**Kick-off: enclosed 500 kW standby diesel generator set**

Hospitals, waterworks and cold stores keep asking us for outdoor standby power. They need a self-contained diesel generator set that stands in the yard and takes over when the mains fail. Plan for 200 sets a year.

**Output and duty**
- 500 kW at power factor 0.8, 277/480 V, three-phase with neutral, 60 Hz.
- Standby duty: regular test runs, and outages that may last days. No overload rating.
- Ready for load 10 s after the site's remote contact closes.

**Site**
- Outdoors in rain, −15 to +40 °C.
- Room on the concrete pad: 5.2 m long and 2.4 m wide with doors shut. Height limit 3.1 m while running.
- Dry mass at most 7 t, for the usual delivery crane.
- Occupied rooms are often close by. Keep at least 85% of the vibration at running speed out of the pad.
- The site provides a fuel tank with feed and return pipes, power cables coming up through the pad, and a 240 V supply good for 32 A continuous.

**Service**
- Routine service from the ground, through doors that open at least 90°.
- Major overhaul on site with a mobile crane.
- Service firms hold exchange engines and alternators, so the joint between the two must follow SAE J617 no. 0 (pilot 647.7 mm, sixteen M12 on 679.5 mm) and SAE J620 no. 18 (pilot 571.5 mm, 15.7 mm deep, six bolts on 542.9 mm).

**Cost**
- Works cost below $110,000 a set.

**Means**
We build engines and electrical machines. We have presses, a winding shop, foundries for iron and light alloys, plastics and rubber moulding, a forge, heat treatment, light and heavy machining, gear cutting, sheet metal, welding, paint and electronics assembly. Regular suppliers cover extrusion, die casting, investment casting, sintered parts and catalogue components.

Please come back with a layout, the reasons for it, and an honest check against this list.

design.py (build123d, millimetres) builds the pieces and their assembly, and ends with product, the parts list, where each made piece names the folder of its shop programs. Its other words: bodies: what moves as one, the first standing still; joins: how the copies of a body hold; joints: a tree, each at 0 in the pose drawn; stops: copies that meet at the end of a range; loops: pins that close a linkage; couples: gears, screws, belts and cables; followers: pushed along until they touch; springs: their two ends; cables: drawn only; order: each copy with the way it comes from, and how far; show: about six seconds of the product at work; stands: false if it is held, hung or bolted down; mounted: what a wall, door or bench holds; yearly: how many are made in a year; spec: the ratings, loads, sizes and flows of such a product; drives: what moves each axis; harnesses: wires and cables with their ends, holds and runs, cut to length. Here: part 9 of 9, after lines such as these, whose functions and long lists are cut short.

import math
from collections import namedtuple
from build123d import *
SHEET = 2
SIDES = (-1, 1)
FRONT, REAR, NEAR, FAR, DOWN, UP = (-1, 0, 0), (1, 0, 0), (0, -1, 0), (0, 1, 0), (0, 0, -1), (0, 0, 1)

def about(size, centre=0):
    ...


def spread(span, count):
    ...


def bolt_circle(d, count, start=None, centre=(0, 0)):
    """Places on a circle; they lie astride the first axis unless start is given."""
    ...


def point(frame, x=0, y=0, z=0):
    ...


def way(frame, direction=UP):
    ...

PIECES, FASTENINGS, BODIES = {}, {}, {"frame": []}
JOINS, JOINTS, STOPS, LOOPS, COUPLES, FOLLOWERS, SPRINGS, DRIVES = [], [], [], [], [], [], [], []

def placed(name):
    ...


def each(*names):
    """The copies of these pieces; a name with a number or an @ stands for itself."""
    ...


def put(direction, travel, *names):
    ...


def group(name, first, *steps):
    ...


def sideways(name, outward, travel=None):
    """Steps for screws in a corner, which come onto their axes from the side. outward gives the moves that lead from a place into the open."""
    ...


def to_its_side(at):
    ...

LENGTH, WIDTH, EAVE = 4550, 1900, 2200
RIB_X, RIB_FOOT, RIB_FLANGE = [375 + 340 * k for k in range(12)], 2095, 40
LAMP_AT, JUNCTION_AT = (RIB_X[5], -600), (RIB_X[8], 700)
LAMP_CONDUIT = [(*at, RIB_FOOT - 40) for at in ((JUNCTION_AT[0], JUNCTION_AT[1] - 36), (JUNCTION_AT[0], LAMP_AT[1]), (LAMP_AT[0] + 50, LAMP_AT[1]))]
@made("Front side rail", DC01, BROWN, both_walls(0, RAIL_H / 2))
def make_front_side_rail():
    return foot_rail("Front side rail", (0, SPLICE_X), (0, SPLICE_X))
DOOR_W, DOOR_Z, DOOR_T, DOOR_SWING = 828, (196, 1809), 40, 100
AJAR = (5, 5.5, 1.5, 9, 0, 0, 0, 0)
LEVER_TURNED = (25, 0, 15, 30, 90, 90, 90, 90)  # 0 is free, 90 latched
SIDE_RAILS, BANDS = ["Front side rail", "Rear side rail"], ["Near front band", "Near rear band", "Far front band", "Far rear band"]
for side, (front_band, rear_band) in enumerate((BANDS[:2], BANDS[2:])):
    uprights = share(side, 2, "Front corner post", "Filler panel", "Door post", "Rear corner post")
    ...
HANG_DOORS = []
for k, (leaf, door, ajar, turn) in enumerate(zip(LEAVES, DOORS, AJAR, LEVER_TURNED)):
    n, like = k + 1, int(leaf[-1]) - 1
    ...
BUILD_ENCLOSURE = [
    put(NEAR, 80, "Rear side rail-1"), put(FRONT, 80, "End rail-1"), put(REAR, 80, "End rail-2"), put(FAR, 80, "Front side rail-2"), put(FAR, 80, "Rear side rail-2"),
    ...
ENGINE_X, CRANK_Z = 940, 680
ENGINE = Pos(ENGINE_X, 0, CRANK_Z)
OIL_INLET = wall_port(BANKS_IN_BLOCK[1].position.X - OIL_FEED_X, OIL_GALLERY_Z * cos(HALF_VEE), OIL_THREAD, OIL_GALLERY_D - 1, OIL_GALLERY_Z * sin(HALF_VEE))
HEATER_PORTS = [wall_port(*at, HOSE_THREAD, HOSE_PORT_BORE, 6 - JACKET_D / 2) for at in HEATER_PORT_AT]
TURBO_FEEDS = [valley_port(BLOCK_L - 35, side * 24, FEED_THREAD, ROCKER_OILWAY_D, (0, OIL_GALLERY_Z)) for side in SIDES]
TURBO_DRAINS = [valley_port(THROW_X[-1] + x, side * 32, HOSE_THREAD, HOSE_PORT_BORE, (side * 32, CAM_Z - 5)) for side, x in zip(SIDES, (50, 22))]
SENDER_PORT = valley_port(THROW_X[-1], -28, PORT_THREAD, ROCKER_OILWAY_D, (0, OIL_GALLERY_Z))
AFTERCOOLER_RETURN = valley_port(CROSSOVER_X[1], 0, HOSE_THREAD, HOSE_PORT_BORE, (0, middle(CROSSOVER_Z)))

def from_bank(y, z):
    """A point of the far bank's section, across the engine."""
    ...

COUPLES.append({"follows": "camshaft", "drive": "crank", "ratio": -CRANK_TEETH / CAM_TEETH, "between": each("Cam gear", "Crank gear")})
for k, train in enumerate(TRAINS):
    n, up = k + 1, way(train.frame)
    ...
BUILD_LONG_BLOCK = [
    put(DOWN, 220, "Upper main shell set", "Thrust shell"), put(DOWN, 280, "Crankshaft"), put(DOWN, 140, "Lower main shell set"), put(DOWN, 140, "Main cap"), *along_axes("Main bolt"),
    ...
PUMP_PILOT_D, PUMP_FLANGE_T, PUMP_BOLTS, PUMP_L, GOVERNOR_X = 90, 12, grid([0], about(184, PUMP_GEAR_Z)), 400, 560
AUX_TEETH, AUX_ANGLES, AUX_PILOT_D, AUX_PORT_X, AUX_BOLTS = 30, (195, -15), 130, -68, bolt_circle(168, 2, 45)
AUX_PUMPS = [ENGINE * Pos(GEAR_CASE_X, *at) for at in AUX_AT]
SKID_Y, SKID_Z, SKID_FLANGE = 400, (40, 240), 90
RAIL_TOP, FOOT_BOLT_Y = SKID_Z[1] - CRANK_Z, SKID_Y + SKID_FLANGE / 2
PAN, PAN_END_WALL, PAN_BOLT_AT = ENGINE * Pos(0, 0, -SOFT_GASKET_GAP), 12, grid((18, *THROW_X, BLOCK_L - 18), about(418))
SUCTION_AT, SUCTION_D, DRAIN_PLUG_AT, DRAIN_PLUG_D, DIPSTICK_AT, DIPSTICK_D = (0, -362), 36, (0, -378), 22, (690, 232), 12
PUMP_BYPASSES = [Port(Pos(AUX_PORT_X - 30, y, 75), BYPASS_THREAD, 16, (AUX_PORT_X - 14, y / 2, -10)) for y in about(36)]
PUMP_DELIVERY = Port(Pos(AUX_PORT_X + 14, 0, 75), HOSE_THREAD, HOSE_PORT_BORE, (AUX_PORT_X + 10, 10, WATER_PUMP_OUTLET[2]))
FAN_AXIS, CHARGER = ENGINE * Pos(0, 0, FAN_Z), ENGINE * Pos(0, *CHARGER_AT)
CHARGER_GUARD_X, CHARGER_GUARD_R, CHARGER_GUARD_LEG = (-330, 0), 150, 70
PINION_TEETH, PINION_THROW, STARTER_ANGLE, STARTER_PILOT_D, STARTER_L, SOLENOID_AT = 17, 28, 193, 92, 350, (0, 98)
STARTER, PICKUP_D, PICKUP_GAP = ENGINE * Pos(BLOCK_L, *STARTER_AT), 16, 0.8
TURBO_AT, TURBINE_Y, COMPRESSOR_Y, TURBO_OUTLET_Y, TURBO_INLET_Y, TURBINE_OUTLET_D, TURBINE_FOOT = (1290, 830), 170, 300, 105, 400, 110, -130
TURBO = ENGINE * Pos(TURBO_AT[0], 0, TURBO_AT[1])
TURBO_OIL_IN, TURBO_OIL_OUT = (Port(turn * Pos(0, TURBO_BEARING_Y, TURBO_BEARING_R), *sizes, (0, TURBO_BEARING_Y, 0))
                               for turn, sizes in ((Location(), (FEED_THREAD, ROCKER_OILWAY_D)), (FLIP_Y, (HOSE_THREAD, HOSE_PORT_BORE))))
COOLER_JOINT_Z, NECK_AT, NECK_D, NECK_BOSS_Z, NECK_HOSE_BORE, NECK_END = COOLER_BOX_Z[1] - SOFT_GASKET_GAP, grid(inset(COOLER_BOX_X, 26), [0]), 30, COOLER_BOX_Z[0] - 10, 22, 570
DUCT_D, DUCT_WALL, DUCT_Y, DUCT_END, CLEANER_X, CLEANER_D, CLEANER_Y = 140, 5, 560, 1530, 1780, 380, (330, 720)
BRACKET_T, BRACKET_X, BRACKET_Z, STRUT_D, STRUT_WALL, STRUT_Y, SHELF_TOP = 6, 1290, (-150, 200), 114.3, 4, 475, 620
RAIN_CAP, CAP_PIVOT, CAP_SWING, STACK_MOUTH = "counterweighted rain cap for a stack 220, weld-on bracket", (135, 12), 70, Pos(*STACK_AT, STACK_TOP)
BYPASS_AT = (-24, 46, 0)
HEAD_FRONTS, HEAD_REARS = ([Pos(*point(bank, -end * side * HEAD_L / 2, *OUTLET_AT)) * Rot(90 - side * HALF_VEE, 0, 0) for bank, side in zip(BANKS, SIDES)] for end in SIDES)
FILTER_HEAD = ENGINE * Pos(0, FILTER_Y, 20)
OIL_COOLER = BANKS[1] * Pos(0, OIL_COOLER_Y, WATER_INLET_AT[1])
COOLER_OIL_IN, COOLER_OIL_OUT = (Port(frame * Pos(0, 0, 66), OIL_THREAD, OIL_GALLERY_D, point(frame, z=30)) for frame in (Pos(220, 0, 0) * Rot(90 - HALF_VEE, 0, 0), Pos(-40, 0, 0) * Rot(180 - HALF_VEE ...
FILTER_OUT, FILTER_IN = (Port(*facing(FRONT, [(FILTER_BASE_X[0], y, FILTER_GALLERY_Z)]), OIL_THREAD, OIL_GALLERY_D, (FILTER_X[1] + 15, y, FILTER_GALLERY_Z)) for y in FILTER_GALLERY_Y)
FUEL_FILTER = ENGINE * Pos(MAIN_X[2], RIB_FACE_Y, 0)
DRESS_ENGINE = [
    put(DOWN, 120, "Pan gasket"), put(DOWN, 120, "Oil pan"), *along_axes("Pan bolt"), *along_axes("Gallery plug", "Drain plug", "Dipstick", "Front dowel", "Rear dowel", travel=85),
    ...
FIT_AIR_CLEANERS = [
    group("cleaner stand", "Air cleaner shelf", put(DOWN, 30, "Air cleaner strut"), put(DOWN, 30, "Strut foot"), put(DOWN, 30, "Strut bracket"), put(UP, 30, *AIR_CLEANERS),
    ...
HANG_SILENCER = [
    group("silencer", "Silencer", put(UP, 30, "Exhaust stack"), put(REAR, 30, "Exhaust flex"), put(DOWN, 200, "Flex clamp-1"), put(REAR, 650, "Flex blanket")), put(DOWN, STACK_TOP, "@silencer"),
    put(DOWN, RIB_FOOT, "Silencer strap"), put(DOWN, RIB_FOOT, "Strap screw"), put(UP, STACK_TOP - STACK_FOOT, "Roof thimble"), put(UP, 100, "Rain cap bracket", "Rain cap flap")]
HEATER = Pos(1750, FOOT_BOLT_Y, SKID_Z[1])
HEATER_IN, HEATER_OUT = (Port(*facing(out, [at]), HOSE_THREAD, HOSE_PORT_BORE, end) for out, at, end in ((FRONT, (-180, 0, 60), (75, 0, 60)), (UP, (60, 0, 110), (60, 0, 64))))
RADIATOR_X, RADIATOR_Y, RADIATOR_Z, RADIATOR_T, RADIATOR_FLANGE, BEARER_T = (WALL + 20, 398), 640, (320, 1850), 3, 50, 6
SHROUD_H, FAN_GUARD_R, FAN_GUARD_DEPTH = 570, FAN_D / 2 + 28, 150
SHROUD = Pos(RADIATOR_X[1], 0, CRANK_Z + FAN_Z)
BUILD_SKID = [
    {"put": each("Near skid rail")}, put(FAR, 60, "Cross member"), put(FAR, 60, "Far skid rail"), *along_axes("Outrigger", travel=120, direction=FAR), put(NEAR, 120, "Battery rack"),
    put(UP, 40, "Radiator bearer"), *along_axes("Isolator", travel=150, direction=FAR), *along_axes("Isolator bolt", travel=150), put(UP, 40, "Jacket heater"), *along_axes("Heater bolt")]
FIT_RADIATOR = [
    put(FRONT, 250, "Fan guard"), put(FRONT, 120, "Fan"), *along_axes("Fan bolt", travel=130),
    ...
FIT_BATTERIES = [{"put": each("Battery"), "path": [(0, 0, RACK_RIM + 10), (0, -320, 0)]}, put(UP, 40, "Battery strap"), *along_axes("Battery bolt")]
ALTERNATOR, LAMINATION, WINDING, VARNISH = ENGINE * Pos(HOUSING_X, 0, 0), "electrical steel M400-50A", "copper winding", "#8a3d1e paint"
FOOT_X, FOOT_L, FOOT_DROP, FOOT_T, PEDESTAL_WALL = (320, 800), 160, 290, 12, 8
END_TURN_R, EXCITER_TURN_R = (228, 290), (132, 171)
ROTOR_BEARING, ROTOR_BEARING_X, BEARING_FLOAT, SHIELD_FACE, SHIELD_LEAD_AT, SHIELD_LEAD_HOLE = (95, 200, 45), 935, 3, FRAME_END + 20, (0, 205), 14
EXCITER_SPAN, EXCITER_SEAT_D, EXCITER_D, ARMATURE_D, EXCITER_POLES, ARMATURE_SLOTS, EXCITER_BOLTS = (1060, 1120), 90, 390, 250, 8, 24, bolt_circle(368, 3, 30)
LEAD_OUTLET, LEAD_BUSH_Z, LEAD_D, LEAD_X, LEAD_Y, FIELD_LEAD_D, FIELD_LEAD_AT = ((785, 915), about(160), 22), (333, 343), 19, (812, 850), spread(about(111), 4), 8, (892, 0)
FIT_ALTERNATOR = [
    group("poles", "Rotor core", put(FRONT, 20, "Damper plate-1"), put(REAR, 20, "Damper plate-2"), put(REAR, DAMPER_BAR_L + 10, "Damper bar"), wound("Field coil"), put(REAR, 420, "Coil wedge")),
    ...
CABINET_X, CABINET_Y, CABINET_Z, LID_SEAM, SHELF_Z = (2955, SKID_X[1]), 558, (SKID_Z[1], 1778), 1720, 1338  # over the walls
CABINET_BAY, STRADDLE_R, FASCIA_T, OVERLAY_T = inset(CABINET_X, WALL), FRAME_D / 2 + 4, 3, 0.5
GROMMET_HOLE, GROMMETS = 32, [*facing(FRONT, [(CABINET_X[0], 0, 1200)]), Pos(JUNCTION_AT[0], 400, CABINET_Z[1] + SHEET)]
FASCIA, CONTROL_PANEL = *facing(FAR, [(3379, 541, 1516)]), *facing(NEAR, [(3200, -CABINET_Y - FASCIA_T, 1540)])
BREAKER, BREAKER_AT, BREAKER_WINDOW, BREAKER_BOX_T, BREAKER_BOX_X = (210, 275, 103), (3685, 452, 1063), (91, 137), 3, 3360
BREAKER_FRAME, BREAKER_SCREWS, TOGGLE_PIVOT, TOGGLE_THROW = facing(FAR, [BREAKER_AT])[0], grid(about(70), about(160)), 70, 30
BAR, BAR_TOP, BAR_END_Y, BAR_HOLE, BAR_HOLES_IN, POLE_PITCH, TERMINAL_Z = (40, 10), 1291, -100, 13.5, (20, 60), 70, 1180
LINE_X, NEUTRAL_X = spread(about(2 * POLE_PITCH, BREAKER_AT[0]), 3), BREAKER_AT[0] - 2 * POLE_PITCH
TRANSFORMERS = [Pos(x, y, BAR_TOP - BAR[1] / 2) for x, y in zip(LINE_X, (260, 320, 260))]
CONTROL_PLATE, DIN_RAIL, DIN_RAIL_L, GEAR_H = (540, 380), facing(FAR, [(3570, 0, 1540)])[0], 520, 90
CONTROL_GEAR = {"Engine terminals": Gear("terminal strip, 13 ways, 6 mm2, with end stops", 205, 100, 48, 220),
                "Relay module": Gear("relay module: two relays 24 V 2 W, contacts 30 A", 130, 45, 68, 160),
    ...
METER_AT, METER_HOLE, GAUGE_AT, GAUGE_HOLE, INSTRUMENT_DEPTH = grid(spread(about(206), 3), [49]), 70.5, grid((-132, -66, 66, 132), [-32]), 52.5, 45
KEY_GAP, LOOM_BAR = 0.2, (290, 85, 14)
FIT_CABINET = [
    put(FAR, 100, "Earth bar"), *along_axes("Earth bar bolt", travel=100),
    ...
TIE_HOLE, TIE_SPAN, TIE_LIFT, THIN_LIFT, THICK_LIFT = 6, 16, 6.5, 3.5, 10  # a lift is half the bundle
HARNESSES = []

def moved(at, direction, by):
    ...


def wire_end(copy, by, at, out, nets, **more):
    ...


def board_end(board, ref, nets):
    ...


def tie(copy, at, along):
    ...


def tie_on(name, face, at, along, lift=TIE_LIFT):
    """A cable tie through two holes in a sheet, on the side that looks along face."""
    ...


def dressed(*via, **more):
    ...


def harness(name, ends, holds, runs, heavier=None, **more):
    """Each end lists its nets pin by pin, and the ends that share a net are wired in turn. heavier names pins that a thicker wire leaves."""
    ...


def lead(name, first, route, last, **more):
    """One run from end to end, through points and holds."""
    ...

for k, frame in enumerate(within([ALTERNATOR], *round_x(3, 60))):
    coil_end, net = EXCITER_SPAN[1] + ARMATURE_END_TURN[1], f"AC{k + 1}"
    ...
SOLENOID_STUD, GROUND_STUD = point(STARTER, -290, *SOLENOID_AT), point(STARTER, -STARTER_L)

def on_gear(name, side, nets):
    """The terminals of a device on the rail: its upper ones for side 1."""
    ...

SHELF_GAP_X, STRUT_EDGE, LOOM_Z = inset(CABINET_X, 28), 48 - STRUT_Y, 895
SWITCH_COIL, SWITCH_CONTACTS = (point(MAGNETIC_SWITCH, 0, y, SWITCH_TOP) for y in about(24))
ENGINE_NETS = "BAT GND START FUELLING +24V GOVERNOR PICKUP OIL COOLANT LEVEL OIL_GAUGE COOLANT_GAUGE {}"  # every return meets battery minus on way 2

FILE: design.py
def sensor(name, length, nets):
    frame = PIECES[name].places[0]
    return wire_end(name, "lead", point(frame, z=length), way(frame), nets)


def sleeved(*via):
    return dressed(*via, cover="braid")


harness("Engine loom",
        {"minus": wire_end("Starter", "ring M12", moved(GROUND_STUD, FRONT, 8), UP, "GND", row=FRONT), "terminals": on_gear("Engine terminals", -1, ENGINE_NETS.format("-")),
         "governor": wire_end("Injection pump", "Deutsch 4", point(ENGINE, GOVERNOR_X, 0, 530), REAR, "+24V GOVERNOR FUELLING GND", row=FAR, mm2=2.5), "pickup": sensor("Speed pickup", 40, "PICKUP GND"),
         "coil": wire_end("Magnetic switch", "screw", SWITCH_COIL, NEAR, "START GND", row=REAR, pitch=14),
         "oil": sensor("Oil pressure sender", 50, "OIL OIL_GAUGE"), "coolant": sensor("Coolant sender", 28, "COOLANT COOLANT_GAUGE"), "level": sensor("Level switch", 35, "LEVEL GND"),
         "plus": wire_end("Starter", "ring M12", moved(SOLENOID_STUD, FRONT, 8), UP, "BAT", row=FRONT), "charge": wire_end("Starter", "ring M12", moved(SOLENOID_STUD, FRONT, 14), FAR, "CHARGE", row=FRONT),
         "contacts": wire_end("Magnetic switch", "screw", SWITCH_CONTACTS, NEAR, "CHARGE SOLENOID", row=REAR, pitch=24),
         "solenoid": wire_end("Starter", "screw", point(STARTER, -240, 0, SOLENOID_AT[1] + 36), UP, "SOLENOID"),
         "alternator": wire_end("Charging alternator", "screw", point(CHARGER, -50, 0, -75), DOWN, "CHARGE")},
        {"shelf": tie_on("Cabinet shelf", UP, (3200, 0, SHELF_Z), FRONT), "stand": tie_on("Air cleaner shelf", DOWN, point(ENGINE, CLEANER_X - 40, 0, SHELF_TOP - BRACKET_T), FRONT),
         "vee": {"at": (2280, 0, 1110), "along": FRONT}, "bracket": tie_on("Strut foot", UP, (ENGINE_X + BRACKET_X - 86, STRUT_EDGE, CRANK_Z + BRACKET_Z[1] + BRACKET_T), FRONT),
         "starter": {"at": (1950, -330, 800), "along": FRONT}, "front": {"at": (1060, -300, 760), "along": FRONT}, "guard": tie_on("Charger guard", UP, point(CHARGER, -120, 20, CHARGER_GUARD_R), FRONT, THIN_LIFT),
         "guard rim": tie_on("Fan shroud", REAR, (RADIATOR_X[1] + SHEET, -520, 1620), UP, THIN_LIFT), "shroud": tie_on("Fan shroud", UP, (360, 0, SHROUD.position.Z + SHROUD_H), FAR, THIN_LIFT)},
        [dressed("terminals", (3365, 20, 1350), "shelf"), sleeved("shelf", (SHELF_GAP_X[0] + 10, 0, 1350), (SHELF_GAP_X[0] + 10, 0, 1200), (2820, 0, 1200), (2740, 0, 1282), "stand"),
         sleeved("stand", (2600, 0, 1282), (2420, 0, 1110), "vee"), sleeved("vee", (2204, 0, 1110), "pickup"), sleeved("vee", (2240, -40, 1110), (2170, -265, 1096), "coolant"),
         sleeved("vee", (2240, 0, 1130), (1965, 0, 1130), (1915, -36, 1130), (1640, -36, 1130), (1580, 0, 1210), "governor"),
         sleeved("vee", (2240, 0, 1130), (2040, 0, 1130), (2020, -10, 1185), point(ENGINE * SENDER_PORT.frame, z=100), "oil"),
         sleeved("stand", (2620, -30, 1282), (2560, -380, LOOM_Z), (2230, STRUT_EDGE + 30, LOOM_Z), "bracket"), sleeved("bracket", (2090, STRUT_EDGE, LOOM_Z), (2020, -330, 800), "starter"),
         dressed("starter", (1900, -328, 800), "solenoid"), dressed("starter", (1842, -328, 800), "plus"), dressed("starter", (1836, -265, 790), (1836, -265, 702), "charge"),
         dressed("starter", (1800, -300, 810), (1720, -310, 800), moved(SWITCH_CONTACTS, NEAR, 50), "contacts"),
         dressed("starter", (1800, -300, 810), (1720, -335, 800), moved(SWITCH_COIL, NEAR, 75), "coil"),
         dressed("starter", (1782, -328, 800), "minus"), sleeved("starter", (1800, -300, 810), (1200, -300, 810), "front"), sleeved("front", (965, -330, 770), (965, -380, 984), "guard"),
         dressed("front", (954, -310, 715), (890, -310, 715), (890, -400, 715), "alternator"),
         sleeved("guard", (760, -380, 984), (710, -305, 1200), (710, -305, 1480), (420, -520, 1560), "guard rim"),
         sleeved("guard rim", (406, -520, 1735), (360, -400, 1726), "shroud"),
         sleeved("shroud", (360, 400, 1732), (375, 480, 1782), "level")], heavier={"minus.1": ("4 mm2 black", 12)}, after="Battery bolt-1")

# Alternator loom
TRUNK_Y, TRUNK_Z = 190, SHELF_Z - SHEET - TIE_LIFT
CT_TERMINALS = [point(frame, z=-44) for frame in TRANSFORMERS]
BREAKER_TAPS, FIELD_BUSH = point(BREAKER_FRAME, BREAKER[0] / 2, 90, 50), point(ALTERNATOR, *FIELD_LEAD_AT)
FIELD_WAY = [(FIELD_BUSH[0], TRUNK_Y, TRUNK_Z), (FIELD_BUSH[0], TRUNK_Y, 1090), (*FIELD_BUSH[:2], 1090), *(point(ALTERNATOR, x, *SHIELD_LEAD_AT) for x in (FIELD_LEAD_AT[0], EXCITER_SPAN[0] - 15))]
harness("Alternator loom",
        {"terminals": on_gear("Alternator terminals", -1, "CT0_IN CT1_IN CT2_IN CT_COMMON F+ F- +24V TRIP"), "sensing": on_gear("Sensing breaker", -1, "U V W"),
         **{f"ct{k}": wire_end(f"Current transformer-{k + 1}", "screw", CT_TERMINALS[k], DOWN, f"CT{k}_IN CT_COMMON", row=REAR, pitch=12) for k in (2, 1, 0)},
         "breaker": wire_end("Breaker", "screw", BREAKER_TAPS, FRONT, "U V W +24V TRIP", row=UP, pitch=10),
         "field": wire_end("Exciter field winding", "lead", point(ALTERNATOR, EXCITER_SPAN[0] - 15, 0, EXCITER_TURN_R[1]), UP, "F+ F-")},
        {"top": tie_on("Cabinet shelf", UP, (3820, 80, SHELF_Z), FAR), **{f"t{k}": tie_on("Cabinet shelf", DOWN, (x, TRUNK_Y, SHELF_Z - SHEET), FRONT) for k, x in enumerate((*(x + POLE_PITCH for x in LINE_X[::-1]), 3300))}},
        [dressed("terminals", (3800, 20, 1400), (3820, 30, 1350), "top"), dressed("sensing", (3742, 20, 1420), (3820, 30, 1350), "top"),
         dressed("top", (3820, 150, 1350), (SHELF_GAP_X[1], 150, 1350), (SHELF_GAP_X[1], TRUNK_Y, TRUNK_Z), "t0"), dressed("t0", "t1", "t2", "t3"),
         *(dressed(f"t{2 - k}", (x + POLE_PITCH / 2, TRUNK_Y + 20, TRUNK_Z - 20), (x + POLE_PITCH / 2, TRUNK_Y + 20, z - 35), (x, y, z - 35), f"ct{k}") for k, (x, y, z) in enumerate(CT_TERMINALS)),
         dressed("t2", (3530, TRUNK_Y, TRUNK_Z), (3530, BREAKER_TAPS[1], TRUNK_Z), (3530, *BREAKER_TAPS[1:]), "breaker"), dressed("t3", *FIELD_WAY, "field")], after="Cabinet bolt-1")

# Controls: the instrument door, the gear on the rail, and the controller
BAR_LEVEL = -FASCIA_T - LOOM_BAR[1] - THICK_LIFT
DOOR_TIE_X, PANEL_TIE_X, RAIL_TIE_X, RAIL_TRUNK = spread(about(240), 4), spread(about(240), 3), (-200, -45, 108, 250), 115
DOOR_DEVICES = {"Meter-1": "VOLTS1 VOLTS2", "Meter-2": "L1 L2", "Meter-3": "AMPS1 AMPS2", "Gauge-1": "VIN GND LIGHT OIL_GAUGE", "Gauge-2": "VIN GND LIGHT COOLANT_GAUGE", "Rotary switch-3": "VIN LIGHT",
                "Gauge-3": "VIN GND LIGHT", "Test switch-1": "REMOTE GND", "Gauge-4": "VIN GND LIGHT FUEL", "Rotary switch-1": "TRIM1 TRIM2",
                "Rotary switch-2": "L1 L2 L3 VOLTS1 VOLTS2 CT0_OUT CT1_OUT CT2_OUT CT_COMMON AMPS1 AMPS2"}
RAIL_DEVICES = {"Engine terminals": ENGINE_NETS.format("REMOTE"), "Relay module": "ARMED START FUELLING +24V CRANK FUEL", "Control breaker": "BAT VIN FEED", "Battery charger": "BAT GND PE",
                "Voltage regulator": "L1 L2 L3 F+ F- TRIM1 TRIM2", "Sensing breaker": "L1 L2 L3", "Alternator terminals": "CT0_IN CT1_IN CT2_IN CT_COMMON F+ F- +24V TRIP VIN GND"}
PANEL_DEVICES = {"Stop switch-1": "FEED ARMED STOP GND", "Rotary switch-4": "AUTO RUN GND"}
CONTROLLER_TERMINALS = {"J1": ((-92, 72), "VIN GND"), "J2": ((-62, 72), "+24V CRANK FUEL TRIP GOVERNOR"), "J3": ((-20, 72), "VIN>+24V GND A B"),
                        "J4": ((-84, -74), "AUTO RUN STOP LEVEL REMOTE OIL COOLANT PICKUP GND"), "J6": ((84, -70), "L1 L2 L3"), "J7": ((64, 74), "CT0_IN CT0_OUT CT1_IN CT1_OUT CT2_IN CT2_OUT")}


def branch(prefix, places, x, frame, y, z):
    """The tie nearest to x, and the point beside it through which a branch leaves."""
    k = min(range(len(places)), key=lambda n: abs(places[n] - x))
    return f"{prefix}{k}", point(frame, places[k], y, z)

def wire_controls():
    ends = {"annunciator": board_end("Annunciator board", "J1", "VIN>+24V GND A B"), "door earth": wire_end("Loom bar-1", "screw", point(FASCIA, 145, 4, -50), FRONT, "PE")}
    holds = {**{f"door{k}": tie("Loom bar-1", point(FASCIA, x, 4, BAR_LEVEL), FRONT) for k, x in enumerate(DOOR_TIE_X)},
             **{f"rail{k}": tie_on("Control plate", FAR, point(DIN_RAIL, x, RAIL_TRUNK), FRONT, THICK_LIFT) for k, x in enumerate(RAIL_TIE_X)},
             **{f"panel{k}": tie("Loom bar-2", point(CONTROL_PANEL, x, 0, BAR_LEVEL), REAR) for k, x in enumerate(PANEL_TIE_X)}, "hinge": tie_on("Cabinet shelf", UP, (3580, 220, SHELF_Z), FAR, THICK_LIFT)}
    runs = [*(dressed(*(key for key in holds if key.startswith(prefix))) for prefix in ("door", "rail", "panel")),
            dressed("door3", point(FASCIA, 190, 4, BAR_LEVEL), point(FASCIA, 190, 4, -50), "door earth"),
            dressed("door3", point(FASCIA, 280, 4, BAR_LEVEL), point(FASCIA, 283, -123, BAR_LEVEL), "annunciator"), {"via": ["door0", 640, (3600, 330, 1620), "hinge"], "cover": "spiral"},
            dressed("rail0", (3862, 10, 1655), (3862, 170, 1560), (3580, 160, 1400), (3580, 160, 1348), "hinge"), dressed("rail3", (3260, THICK_LIFT, 1655), (3260, -200, 1655), (3400, -380, 1540), point(CONTROL_PANEL, 200, 0, BAR_LEVEL), "panel2")]

    def behind(panel, prefix, ties, devices):
        for copy, nets in devices.items():
            name, _, k = copy.rpartition("-")
            frame = PIECES[name].places[int(k) - 1] * Pos(0, 0, -INSTRUMENT_DEPTH)
            pins = {str(pin): point(frame, *at) for pin, at in enumerate(bolt_circle(16, len(nets.split())), 1)}
            ends[copy] = wire_end(copy, "screw", point(frame), way(frame, DOWN), nets, pins=pins)
            x, y, _ = point(panel.inverse() * frame)
            runs.append(dressed(*branch(prefix, ties, x, panel, math.copysign(45, y), BAR_LEVEL - 15), point(frame, z=-32), copy))

    behind(FASCIA, "door", DOOR_TIE_X, DOOR_DEVICES)
    for name, nets in list(RAIL_DEVICES.items())[::-1]:
        ends[name] = on_gear(name, 1, nets)
        runs.append(dressed(*branch("rail", RAIL_TIE_X, CONTROL_GEAR[name].x, DIN_RAIL, RAIL_TRUNK, 65), point(DIN_RAIL, CONTROL_GEAR[name].x, RAIL_TRUNK - 35, 25), name))
    behind(CONTROL_PANEL, "panel", PANEL_TIE_X, PANEL_DEVICES)
    for ref, ((x, y), nets) in CONTROLLER_TERMINALS.items():
        ends[ref] = board_end("Controller board", ref, nets)
        runs.append(dressed(*branch("panel", PANEL_TIE_X, x, CONTROL_PANEL, 0.7 * y, BAR_LEVEL - 10), point(CONTROL_PANEL, x + 2.5 * len(nets.split()), y, -75), ref))
    harness("Controls", ends, holds, runs, after="@far side")


wire_controls()
LID_GROMMET, JUNCTION_FOOT = point(GROMMETS[1]), (*JUNCTION_AT, RIB_FOOT - 56)
lead("Lamp feed", wire_end("Alternator terminals", "ferrule", point(DIN_RAIL, -250, GEAR_H / 2 - 10, CONTROL_GEAR["Alternator terminals"].depth - 16), FAR, "VIN GND", row=REAR, pitch=5),
     [(3820, 90, 1575), (3820, 60, 1695), tie_on("Control plate", FAR, (3700, 0, 1695), FRONT, THIN_LIFT), tie_on("Control plate", FAR, (3340, 0, 1695), FRONT, THIN_LIFT), (3200, 20, 1695), (*LID_GROMMET[:2], 1695),
      moved(LID_GROMMET, UP, 90), moved(JUNCTION_FOOT, DOWN, 90)], wire_end("Junction box", "screw", JUNCTION_FOOT, DOWN, "VIN GND"))
harness("Lamp", {"box": wire_end("Junction box", "screw", LAMP_CONDUIT[0], NEAR, "VIN GND"), "lamp": wire_end("Ceiling lamp", "screw", LAMP_CONDUIT[2], REAR, "VIN GND")}, {},
        [dressed("box", moved(LAMP_CONDUIT[1], FAR, 35), moved(LAMP_CONDUIT[1], FRONT, 35), "lamp", **{"in": "Lamp conduit-1"})])


# ============================== Hoses ==============================
def hose_line(d, *stations, finish="black rubber"):
    return {"d": d, "finish": finish, "through": [["frame", at, heading] for at, heading in stations]}


def out_of(piece, port):
    """A hose's end, screwed into a port."""
    return point(piece * port.frame), way(piece * port.frame)


def into(piece, port):
    return point(piece * port.frame), way(piece * port.frame, DOWN)


def past(x, y, z, heading):
    return point(ENGINE, x, y, z), heading


TURBINES, PUMP_TOP = PIECES["Turbine"].places, point(ENGINE, 35, 0, from_bank(262, 520)[1])
BYPASSES = [(point(frame, *BYPASS_AT), way(frame, FAR)) for frame in HEAD_FRONTS]
OIL_HOSES = [  # pan, pump, cooler, filters, gallery; from there to each turbocharger, which drains into the cam room
    hose_line(40, (point(PAN, 0, *SUCTION_AT), FRONT), past(-150, -190, -230, (0, -0.4, 1)), (point(AUX_PUMPS[0], AUX_PORT_X, 0, -80), UP)),
    hose_line(36, (point(AUX_PUMPS[0], AUX_PORT_X, 0, 80), UP), past(-140, -40, 410, (0.1, 1, 0.1)), past(-105, 205, 360, (0, 1, -0.3)), past(-35, 470, 260, (0.6, 1, -0.3)), past(265, 615, 155, (1, -0.3, -0.2)),
              into(OIL_COOLER, COOLER_OIL_IN)),
    hose_line(36, out_of(OIL_COOLER, COOLER_OIL_OUT), past(750, 340, -35, (1, -0.2, 0)), into(FILTER_HEAD, FILTER_IN)),
    hose_line(36, out_of(FILTER_HEAD, FILTER_OUT), past(755, 265, 65, (-1, -0.1, 0)), past(425, 265, 40, (-1, 0.3, -0.3)), past(195, 325, -5, (-1, 0.1, 0.2)), into(ENGINE, OIL_INLET)),
    *(hose_line(12, out_of(ENGINE, port), past(1140, side * 125, 695, (-0.5, side * 0.6, 1)), past(1185, side * 215, 970, (1, side * 0.2, 0.2)), into(turbine, TURBO_OIL_IN), finish="steel")
      for side, port, turbine in zip(SIDES, TURBO_FEEDS, TURBINES)),
    *(hose_line(24, out_of(turbine, TURBO_OIL_OUT), past(1110, side * 190, 640, (-0.8, -side, -0.4)), past(1060, side * 70, 560, (-0.2, -side * 0.9, -1)), into(ENGINE, port), finish="steel")
      for side, port, turbine in zip(SIDES, TURBO_DRAINS, TURBINES))]
FUEL_HOSES = [  # from the site's pipe on the skid to filter and pump, and back
    hose_line(16, ((1150, FOOT_BOLT_Y, SKID_Z[1]), UP), (point(FUEL_FILTER, -50, 90, -22), REAR)),
    hose_line(14, (point(FUEL_FILTER, 0, 140, -22), FAR), past(180, 480, 180, (-1, 0, 1)), past(60, 420, 510, (-0.2, -0.4, 1)), past(30, 220, 695, (0, -1, 0.2)), (moved(PUMP_TOP, FAR, 20), DOWN)),
    hose_line(12, (moved(PUMP_TOP, NEAR, 20), UP), past(20, 225, 715, (0, 1, -0.1)), past(20, 590, 320, (0, 0.1, -1)), ((1100, FOOT_BOLT_Y, SKID_Z[1]), DOWN))]
COOLANT_HOSES = [
    hose_line(24, BYPASSES[0], past(-145, -245, 660, (-0.7, 1, 0.3)), past(-185, 55, 550, (0, 1, -0.8)), into(AUX_PUMPS[1], PUMP_BYPASSES[0])),  # bypasses: 190 L/min while the thermostats are shut
    hose_line(24, BYPASSES[1], past(-95, 305, 610, (-1, -0.4, 0.1)), past(-190, 215, 440, (0.2, -0.1, -1)), into(AUX_PUMPS[1], PUMP_BYPASSES[1])),
    hose_line(30, out_of(AUX_PUMPS[1], PUMP_DELIVERY), past(-150, 195, 375, (-0.1, 0.1, 1)), past(-40, 255, 535, (1, -0.3, 0.2)), past(30, 110, 500, (-0.2, -1, -0.6)),
              past(160, -30, 410, (1, -0.1, -0.1)), past(580, 0, 415, REAR), past(*NECK_AT[0], NECK_END, UP)),  # the aftercooler lies beside the oil cooler, between pump and block
    hose_line(30, past(*NECK_AT[1], NECK_END, DOWN), into(ENGINE, AFTERCOOLER_RETURN)),
    hose_line(30, out_of(ENGINE, HEATER_PORTS[0]), past(220, 405, -75, (0.3, 0.3, -1)), past(440, 455, -340, (1, 0, -0.4)), into(HEATER, HEATER_IN)),  # heater: from the jacket's foot to its top
    hose_line(30, out_of(HEATER, HEATER_OUT), past(885, 440, 60, UP), into(ENGINE, HEATER_PORTS[1]))]
HOSES = OIL_HOSES + FUEL_HOSES + COOLANT_HOSES


ORDER = [*BUILD_SKID, put(UP, 40, "Pedestal"), group("set", "Cylinder block", *BUILD_LONG_BLOCK, *DRESS_ENGINE, *FIT_ALTERNATOR, *FIT_AIR_CLEANERS), put(UP, 400, "@set"),
         *sideways("Support foot bolt", to_its_side), *sideways("Foot bolt", to_its_side), *sideways("Support foot nut", to_its_side, 25),
         *sideways("Foot nut", lambda at: [(FOOT_L, 0, 0), *to_its_side(at)], 27), *FIT_RADIATOR, *FIT_CABINET, *FIT_BATTERIES,
         group("enclosure", "Front side rail-1", *BUILD_ENCLOSURE, *HANG_SILENCER), put(UP, EAVE, "@enclosure"), put(DOWN, 200, "Flex clamp-2"), *HANG_DOORS]

if __name__ == "__main__":
    assembly = Compound(children=[
        *placed("Front side rail"),  # Front side rail
        *placed("Rear side rail"),  # Rear side rail
        *placed("End rail"),  # End rail
        *placed("Rail corner"),  # Rail corner
        *placed("Rail splice"),  # Rail splice
        *placed("Band splice"),  # Band splice
        *placed("Front corner post"),  # Front corner post
        *placed("Rear corner post"),  # Rear corner post
        *placed("Filler panel"),  # Filler panel
        *placed("Door post"),  # Door post
        *placed("Sill panel"),  # Sill panel
        *placed("Lintel panel"),  # Lintel panel
        *placed("Rear panel"),  # Rear panel
        *placed("Near front band"),  # Near front band
        *placed("Near rear band"),  # Near rear band
        *placed("Far front band"),  # Far front band
        *placed("Far rear band"),  # Far rear band
        *placed("End band"),  # End band
        *placed("Roof rib"),  # Roof rib
        *placed("Near roof sheet"),  # Near roof sheet
        *placed("Far roof sheet"),  # Far roof sheet
        *placed("Ridge cap"),  # Ridge cap
        *placed("Roof saddle"),  # Roof saddle
        *placed("Roof cleat"),  # Roof cleat
        *placed("Conduit stub"),  # Conduit stub
        *placed("Lifting eye"),  # Lifting eye
        *placed("Lifting bracket"),  # Lifting bracket
        *placed("Lifting eye nut"),  # Lifting eye nut
        *placed("Ceiling lining"),  # Ceiling lining
        *placed("Ceiling lamp"),  # Ceiling lamp
        *placed("Junction box"),  # Junction box
        *placed("Lamp conduit"),  # Lamp conduit
        *placed("Earth stud"),  # Earth stud
        *placed("Earth stud nut"),  # Earth stud nut
        *placed("Discharge screen"),  # Discharge screen
        *placed("Screen angle"),  # Screen angle
        *placed("Screen upright"),  # Screen upright
        *placed("Plain door"),  # Plain door
        *placed("Louvred door"),  # Louvred door
        *placed("Door recess"),  # Door recess
        *placed("Recess rivet"),  # Recess rivet
        *placed("Louvre blade"),  # Louvre blade
        *placed("Top louvre blade"),  # Top louvre blade
        *placed("Drip rail"),  # Drip rail
        *placed("Door seal"),  # Door seal
        *placed("Hinge fixed leaf"),  # Hinge fixed leaf
        *placed("Hinge moving leaf"),  # Hinge moving leaf
        *placed("Latch housing"),  # Latch housing
        *placed("Latch lever"),  # Latch lever
        *placed("Latch ring nut"),  # Latch ring nut
        *placed("Latch cam"),  # Latch cam
        *placed("Latch cam nut"),  # Latch cam nut
        *placed("Door stay"),  # Door stay
        *placed("Stay screw"),  # Stay screw
        *placed("Rail corner screw"),  # Rail corner screw
        *placed("Band splice screw"),  # Band splice screw
        *placed("Band corner screw"),  # Band corner screw
        *placed("Rib screw"),  # Rib screw
        *placed("Drip rail screw"),  # Drip rail screw
        *placed("Roof screw"),  # Roof screw
        *placed("Lamp box screw"),  # Lamp box screw
        *placed("Cylinder block"),  # Cylinder block
        *placed("Gallery plug"),  # Gallery plug
        *placed("Main cap"),  # Main cap
        *placed("Upper main shell set"),  # Upper main shell set
        *placed("Lower main shell set"),  # Lower main shell set
        *placed("Thrust shell"),  # Thrust shell
        *placed("Crankshaft"),  # Crankshaft
        *placed("Cylinder liner"),  # Cylinder liner
        *placed("Liner seal set"),  # Liner seal set
        *placed("Piston"),  # Piston
        *placed("Piston ring set"),  # Piston ring set
        *placed("Piston pin"),  # Piston pin
        *placed("Pin circlip"),  # Pin circlip
        *placed("Connecting rod"),  # Connecting rod
        *placed("Small end bush"),  # Small end bush
        *placed("Rod cap"),  # Rod cap
        *placed("Rod shell"),  # Rod shell
        *placed("Rod bolt"),  # Rod bolt
        *placed("Main bolt"),  # Main bolt
        *placed("Camshaft"),  # Camshaft
        *placed("Crank gear"),  # Crank gear
        *placed("Cam gear"),  # Cam gear
        *placed("Gear key"),  # Gear key
        *placed("Head gasket"),  # Head gasket
        *placed("Cylinder head"),  # Cylinder head
        *placed("Valve seat set"),  # Valve seat set
        *placed("Valve guide set"),  # Valve guide set
        *placed("Valve"),  # Valve
        *placed("Exhaust valve"),  # Exhaust valve
        *placed("Retainer pair"),  # Retainer pair
        *placed("Valve spring"),  # Valve spring
        *placed("Valve spring on ramp"),  # Valve spring on ramp
        *placed("Valve spring just open"),  # Valve spring just open
        *placed("Valve spring part open"),  # Valve spring part open
        *placed("Valve spring nearly open"),  # Valve spring nearly open
        *placed("Valve spring open"),  # Valve spring open
        *placed("Valve bridge"),  # Valve bridge
        *placed("Tappet"),  # Tappet
        *placed("Pushrod"),  # Pushrod
        *placed("Rocker"),  # Rocker
        *placed("Lash adjuster"),  # Lash adjuster
        *placed("Rocker shaft"),  # Rocker shaft
        *placed("Shaft plug"),  # Shaft plug
        *placed("Nozzle"),  # Nozzle
        *placed("Valve cover base"),  # Valve cover base
        *placed("Cover gasket"),  # Cover gasket
        *placed("Valve cover"),  # Valve cover
        *placed("Ported valve cover"),  # Ported valve cover
        *placed("Breather cap"),  # Breather cap
        *placed("Head bolt"),  # Head bolt
        *placed("Rocker shaft bolt"),  # Rocker shaft bolt
        *placed("Valve cover bolt"),  # Valve cover bolt
        *placed("Front plate"),  # Front plate
        *placed("Gear case"),  # Gear case
        *placed("Front seal"),  # Front seal
        *placed("Front support"),  # Front support
        *placed("Injection pump"),  # Injection pump
        *placed("Injection pump shaft"),  # Injection pump shaft
        *placed("Injection pump gear"),  # Injection pump gear
        *placed("Fuel line 1"),  # Fuel line 1
        *placed("Fuel line 2"),  # Fuel line 2
        *placed("Fuel line 3"),  # Fuel line 3
        *placed("Fuel line 4"),  # Fuel line 4
        *placed("Fuel line 5"),  # Fuel line 5
        *placed("Fuel line 6"),  # Fuel line 6
        *placed("Fuel line 7"),  # Fuel line 7
        *placed("Fuel line 8"),  # Fuel line 8
        *placed("Fuel line 9"),  # Fuel line 9
        *placed("Fuel line 10"),  # Fuel line 10
        *placed("Fuel line 11"),  # Fuel line 11
        *placed("Fuel line 12"),  # Fuel line 12
        *placed("Line clamp"),  # Line clamp
        *placed("Line clamp cap"),  # Line clamp cap
        *placed("Oil pump"),  # Oil pump
        *placed("Water pump"),  # Water pump
        *placed("Oil pump drive"),  # Oil pump drive
        *placed("Water pump drive"),  # Water pump drive
        *placed("Oil pan"),  # Oil pan
        *placed("Pan gasket"),  # Pan gasket
        *placed("Drain plug"),  # Drain plug
        *placed("Dipstick"),  # Dipstick
        *placed("Front dowel"),  # Front dowel
        *placed("Support bolt"),  # Support bolt
        *placed("Long case bolt"),  # Long case bolt
        *placed("Case bolt"),  # Case bolt
        *placed("Injection pump bolt"),  # Injection pump bolt
        *placed("Pump bolt"),  # Pump bolt
        *placed("Pan bolt"),  # Pan bolt
        *placed("Crank damper"),  # Crank damper
        *placed("Crank pulley"),  # Crank pulley
        *placed("Fan belt"),  # Fan belt
        *placed("Charger belt"),  # Charger belt
        *placed("Idler arm"),  # Idler arm
        *placed("Idler post"),  # Idler post
        *placed("Idler stud"),  # Idler stud
        *placed("Idler pulley"),  # Idler pulley
        *placed("Fan spindle"),  # Fan spindle
        *placed("Fan bearing inner ring"),  # Fan bearing inner ring
        *placed("Fan bearing outer ring"),  # Fan bearing outer ring
        *placed("Fan circlip"),  # Fan circlip
        *placed("Fan hub"),  # Fan hub
        *placed("Fan"),  # Fan
        *placed("Charging alternator"),  # Charging alternator
        *placed("Charger pulley"),  # Charger pulley
        *placed("Charger guard"),  # Charger guard
        *placed("Charger guard end"),  # Charger guard end
        *placed("Belt guard"),  # Belt guard
        *placed("Belt guard front"),  # Belt guard front
        *placed("Belt guard back"),  # Belt guard back
        *placed("Guard post"),  # Guard post
        *placed("Pulley bolt"),  # Pulley bolt
        *placed("Idler bolt"),  # Idler bolt
        *placed("Spindle bolt"),  # Spindle bolt
        *placed("Guard back bolt"),  # Guard back bolt
        *placed("Fan bolt"),  # Fan bolt
        *placed("Charger bolt"),  # Charger bolt
        *placed("Belt guard bolt"),  # Belt guard bolt
        *placed("Flywheel housing"),  # Flywheel housing
        *placed("Rear seal"),  # Rear seal
        *placed("Flywheel"),  # Flywheel
        *placed("Ring gear"),  # Ring gear
        *placed("Starter"),  # Starter
        *placed("Starter pinion"),  # Starter pinion
        *placed("Magnetic switch"),  # Magnetic switch
        *placed("Speed pickup"),  # Speed pickup
        *placed("Rear dowel"),  # Rear dowel
        *placed("Housing bolt"),  # Housing bolt
        *placed("Flywheel bolt"),  # Flywheel bolt
        *placed("Ring gear screw"),  # Ring gear screw
        *placed("Starter bolt"),  # Starter bolt
        *placed("Magnetic switch bolt"),  # Magnetic switch bolt
        *placed("Front manifold"),  # Front manifold
        *placed("Middle manifold"),  # Middle manifold
        *placed("Exhaust manifold"),  # Exhaust manifold
        *placed("Manifold gasket"),  # Manifold gasket
        *placed("Heat shield"),  # Heat shield
        *placed("Near exhaust pipe"),  # Near exhaust pipe
        *placed("Far exhaust pipe"),  # Far exhaust pipe
        *placed("Turbine"),  # Turbine
        *placed("Near compressor"),  # Near compressor
        *placed("Far compressor"),  # Far compressor
        *placed("Charge pipe seal"),  # Charge pipe seal
        *placed("Exhaust riser"),  # Exhaust riser
        *placed("Exhaust flex"),  # Exhaust flex
        *placed("Flex blanket"),  # Flex blanket
        *placed("Silencer"),  # Silencer
        *placed("Silencer strap"),  # Silencer strap
        *placed("Exhaust stack"),  # Exhaust stack
        *placed("Roof thimble"),  # Roof thimble
        *placed("Rain cap bracket"),  # Rain cap bracket
        *placed("Rain cap flap"),  # Rain cap flap
        *placed("Manifold clamp"),  # Manifold clamp
        *placed("Turbine clamp"),  # Turbine clamp
        *placed("Flex clamp"),  # Flex clamp
        *placed("Aftercooler housing"),  # Aftercooler housing
        *placed("Aftercooler core"),  # Aftercooler core
        *placed("Core neck seal"),  # Core neck seal
        *placed("Hood gasket"),  # Hood gasket
        *placed("Aftercooler hood"),  # Aftercooler hood
        *placed("Inlet blank"),  # Inlet blank
        *placed("Near charge pipe"),  # Near charge pipe
        *placed("Far charge pipe"),  # Far charge pipe
        *placed("Strut bracket"),  # Strut bracket
        *placed("Strut foot"),  # Strut foot
        *placed("Air cleaner strut"),  # Air cleaner strut
        *placed("Air cleaner shelf"),  # Air cleaner shelf
        *placed("Near air cleaner"),  # Near air cleaner
        *placed("Near air cleaner bolt"),  # Near air cleaner bolt
        *placed("Far air cleaner"),  # Far air cleaner
        *placed("Far air cleaner bolt"),  # Far air cleaner bolt
        *placed("Near air duct"),  # Near air duct
        *placed("Far air duct"),  # Far air duct
        *placed("Duct hose"),  # Duct hose
        *placed("Manifold bolt"),  # Manifold bolt
        *placed("Heat shield bolt"),  # Heat shield bolt
        *placed("Strap screw"),  # Strap screw
        *placed("Inlet bolt"),  # Inlet bolt
        *placed("Inlet blank bolt"),  # Inlet blank bolt
        *placed("Hood bolt"),  # Hood bolt
        *placed("Charge pipe bolt"),  # Charge pipe bolt
        *placed("Strut bracket bolt"),  # Strut bracket bolt
        *placed("Thermostat housing"),  # Thermostat housing
        *placed("Thermostat"),  # Thermostat
        *placed("Outlet seal"),  # Outlet seal
        *placed("Lifting plate"),  # Lifting plate
        *placed("Coolant sender"),  # Coolant sender
        *placed("Coolant plug"),  # Coolant plug
        *placed("Oil cooler"),  # Oil cooler
        *placed("Oil filter base"),  # Oil filter base
        *placed("Oil filter"),  # Oil filter
        *placed("Oil pressure sender"),  # Oil pressure sender
        *placed("Fuel filter"),  # Fuel filter
        *placed("Outlet bolt"),  # Outlet bolt
        *placed("Oil cooler bolt"),  # Oil cooler bolt
        *placed("Filter base bolt"),  # Filter base bolt
        *placed("Fuel filter bolt"),  # Fuel filter bolt
        *placed("Near skid rail"),  # Near skid rail
        *placed("Far skid rail"),  # Far skid rail
        *placed("Cross member"),  # Cross member
        *placed("Outrigger"),  # Outrigger
        *placed("Isolator"),  # Isolator
        *placed("Battery rack"),  # Battery rack
        *placed("Battery"),  # Battery
        *placed("Battery strap"),  # Battery strap
        *placed("Jacket heater"),  # Jacket heater
        *placed("Isolator bolt"),  # Isolator bolt
        *placed("Battery bolt"),  # Battery bolt
        *placed("Heater bolt"),  # Heater bolt
        *placed("Support foot bolt"),  # Support foot bolt
        *placed("Support foot nut"),  # Support foot nut
        *placed("Radiator bearer"),  # Radiator bearer
        *placed("Radiator side"),  # Radiator side
        *placed("Top tank"),  # Top tank
        *placed("Bottom tank"),  # Bottom tank
        *placed("Tank end"),  # Tank end
        *placed("Radiator core"),  # Radiator core
        *placed("Top spigot"),  # Top spigot
        *placed("Bottom spigot"),  # Bottom spigot
        *placed("Filler neck"),  # Filler neck
        *placed("Level switch"),  # Level switch
        *placed("Discharge seal"),  # Discharge seal
        *placed("Fan shroud"),  # Fan shroud
        *placed("Shroud splice"),  # Shroud splice
        *placed("Fan guard"),  # Fan guard
        *placed("Near top hose"),  # Near top hose
        *placed("Far top hose"),  # Far top hose
        *placed("Bottom hose"),  # Bottom hose
        *placed("Cooler hose"),  # Cooler hose
        *placed("Radiator bolt"),  # Radiator bolt
        *placed("Tank bolt"),  # Tank bolt
        *placed("Shroud screw"),  # Shroud screw
        *placed("Shroud splice screw"),  # Shroud splice screw
        *placed("Fan guard screw"),  # Fan guard screw
        *placed("Adaptor"),  # Adaptor
        *placed("Vent screen"),  # Vent screen
        *placed("Stator frame"),  # Stator frame
        *placed("Alternator foot"),  # Alternator foot
        *placed("Pedestal"),  # Pedestal
        *placed("Stator core"),  # Stator core
        *placed("Stator winding"),  # Stator winding
        *placed("Rotor shaft"),  # Rotor shaft
        *placed("Hub key"),  # Hub key
        *placed("Rotor core"),  # Rotor core
        *placed("Damper plate"),  # Damper plate
        *placed("Damper bar"),  # Damper bar
        *placed("Field coil"),  # Field coil
        *placed("Coil wedge"),  # Coil wedge
        *placed("Drive hub"),  # Drive hub
        *placed("Flex disc"),  # Flex disc
        *placed("Rotor blower"),  # Rotor blower
        *placed("Rotor bearing inner ring"),  # Rotor bearing inner ring
        *placed("Rotor bearing outer ring"),  # Rotor bearing outer ring
        *placed("End shield"),  # End shield
        *placed("Exciter stator"),  # Exciter stator
        *placed("Exciter field winding"),  # Exciter field winding
        *placed("Exciter armature"),  # Exciter armature
        *placed("Armature winding"),  # Armature winding
        *placed("Rotating rectifier"),  # Rotating rectifier
        *placed("Exciter cover"),  # Exciter cover
        *placed("Lead bush"),  # Lead bush
        *placed("Adaptor bolt"),  # Adaptor bolt
        *placed("Frame bolt"),  # Frame bolt
        *placed("Vent screen screw"),  # Vent screen screw
        *placed("Disc bolt"),  # Disc bolt
        *placed("Hub bolt"),  # Hub bolt
        *placed("Blower screw"),  # Blower screw
        *placed("Exciter bolt"),  # Exciter bolt
        *placed("Rectifier bolt"),  # Rectifier bolt
        *placed("Exciter cover screw"),  # Exciter cover screw
        *placed("Foot bolt"),  # Foot bolt
        *placed("Foot nut"),  # Foot nut
        *placed("Cabinet front wall"),  # Cabinet front wall
        *placed("Cabinet rear wall"),  # Cabinet rear wall
        *placed("Near cabinet side"),  # Near cabinet side
        *placed("Far cabinet side"),  # Far cabinet side
        *placed("Cabinet lid"),  # Cabinet lid
        *placed("Seam strip"),  # Seam strip
        *placed("Cabinet shelf"),  # Cabinet shelf
        *placed("Grommet"),  # Grommet
        *placed("Breaker box"),  # Breaker box
        *placed("Breaker"),  # Breaker
        *placed("Breaker toggle"),  # Breaker toggle
        *placed("Line bar"),  # Line bar
        *placed("Neutral bar"),  # Neutral bar
        *placed("Bar cleat"),  # Bar cleat
        *placed("Earth bar"),  # Earth bar
        *placed("Current transformer"),  # Current transformer
        *placed("Control plate"),  # Control plate
        *placed("DIN rail"),  # DIN rail
        *placed("Engine terminals"),  # Engine terminals
        *placed("Relay module"),  # Relay module
        *placed("Control breaker"),  # Control breaker
        *placed("Battery charger"),  # Battery charger
        *placed("Voltage regulator"),  # Voltage regulator
        *placed("Sensing breaker"),  # Sensing breaker
        *placed("Alternator terminals"),  # Alternator terminals
        *placed("Instrument bezel"),  # Instrument bezel
        *placed("Instrument door"),  # Instrument door
        *placed("Instrument door seal"),  # Instrument door seal
        *placed("Fascia hinge fixed leaf"),  # Fascia hinge fixed leaf
        *placed("Fascia hinge moving leaf"),  # Fascia hinge moving leaf
        *placed("Door quadrant"),  # Door quadrant
        *placed("Loom bar"),  # Loom bar
        *placed("Door handle"),  # Door handle
        *placed("Catch housing"),  # Catch housing
        *placed("Catch cam"),  # Catch cam
        *placed("Blank overlay"),  # Blank overlay
        *placed("Gauge overlay"),  # Gauge overlay
        *placed("Annunciator overlay"),  # Annunciator overlay
        *placed("Controller overlay"),  # Controller overlay
        *placed("Meter"),  # Meter
        *placed("Gauge"),  # Gauge
        *placed("Test switch"),  # Test switch
        *placed("Rotary switch"),  # Rotary switch
        *placed("Knob"),  # Knob
        *placed("Test button"),  # Test button
        *placed("Stop switch"),  # Stop switch
        *placed("Stop button"),  # Stop button
        *placed("Stop switch nut"),  # Stop switch nut
        *placed("Annunciator frame"),  # Annunciator frame
        *placed("Controller frame"),  # Controller frame
        *placed("Annunciator board"),  # Annunciator board
        *placed("Controller board"),  # Controller board
        *placed("Upper display"),  # Upper display
        *placed("Lower display"),  # Lower display
        *placed("Keypad"),  # Keypad
        *placed("Cabinet screw"),  # Cabinet screw
        *placed("Breaker box screw"),  # Breaker box screw
        *placed("Cabinet bolt"),  # Cabinet bolt
        *placed("Breaker screw"),  # Breaker screw
        *placed("Terminal bolt"),  # Terminal bolt
        *placed("Lug bolt"),  # Lug bolt
        *placed("Lug nut"),  # Lug nut
        *placed("Cleat screw"),  # Cleat screw
        *placed("Earth bar bolt"),  # Earth bar bolt
        *placed("Annunciator screw"),  # Annunciator screw
        *placed("Controller screw"),  # Controller screw
    ])

product = {
    "name": "Enclosed diesel generator set, 500 kW",
    "yearly": 200,
    "pieces": {name: piece.entry for name, piece in PIECES.items()},
    "bodies": BODIES, "joins": JOINS, "joints": JOINTS, "stops": STOPS, "loops": LOOPS, "couples": COUPLES, "followers": FOLLOWERS, "springs": SPRINGS,
    "drives": [{"joint": "crank", "by": ["Cylinder liner-1", "Piston-1"], "rated": 2966, "peak": 3260, "speed": 10800},  # 559 kW at 1800 rpm
               {"joint": "pinion", "by": each("Starter", "Starter pinion"), "rated": 250, "peak": 400, "speed": 300}],
    "stands": False,
    "mounted": each("Isolator", *SIDE_RAILS, "End rail"),
    "harnesses": HARNESSES,
    # Supplies, and what they feed:
    #   stator, 480 V 752 A: stator leads, bars and breaker to the site's cables; the sensing breaker C4 feeds regulator, meters and controller (Alternator loom, Controls)
    #   regulator, 63 V 4 A: exciter field (Alternator loom); exciter and rectifier, 50 A: field coils (armature and field leads, pole links)
    #   batteries, 24 V: starter, 1000 A for seconds (plus and minus cables); charged by the charging alternator, 35 A (Engine loom), and the float charger, 10 A (Controls)
    #     breaker C16 and the stop button: relays for the magnetic switch's coil, 1 A, and the pump's run solenoid, 2 A (Controls, Engine loom)
    #     magnetic switch: the starter's solenoid, 50 A to pull in and 10 A to hold, straight from the battery stud (Engine loom)
    #     breaker C6: controller, annunciator and gauges (Controls), governor, pickup, senders and level switch (Engine loom), shunt trip (Alternator loom), lamp (Lamp feed)
    #   site mains, 240 V: jacket heater, 25 A (Heater supply); float charger, 2 A (Charger supply)
    "cables": HOSES,
    "spec": {"size": [LENGTH, None, None], "grams": 5550000,
             "volts": 480, "amps": 752, "hz": 60, "ka": 6, "watts_lost": 27000,
             "flows": [{"of": "exhaust gas", "bar": 0.07, "in": point(TURBO, 0, TURBO_OUTLET_Y), "out": point(STACK_MOUTH, z=-30), "open": {"rain cap": CAP_SWING}, "bore": 90}],
             "mates": [["Flywheel housing-1", "SAE housing 0"], ["Adaptor-1", "SAE adaptor 0"], ["Flywheel-1", "SAE flywheel 18"], ["Flex disc-1", "SAE disc 18"],
                       ["Line bar-1", "bar end 40"], ["Current transformer-1", "CT window 40"], ["Battery-1", "battery post +"], ["Battery-1", "battery post -"],
                       ["Near cabinet side-1", "22 mm hole"], ["DIN rail-1", "DIN rail"]]},
    "order": ORDER,
    "show": [{"move": {f"latch {k + 1}": turn for k, turn in enumerate(LEVER_TURNED[:4]) if turn}, "seconds": 0.4},
             {"move": {f"door {k + 1}": DOOR_SWING - ajar for k, ajar in enumerate(AJAR[:4])}, "seconds": 1.5},
             {"move": {"pinion": PINION_THROW}, "seconds": 0.3}, {"move": {"pinion": 0, "rain cap": CAP_SWING}, "seconds": 0.4},
             {"move": {"crank": 720}, "seconds": 3.5, "steady": True}],
}
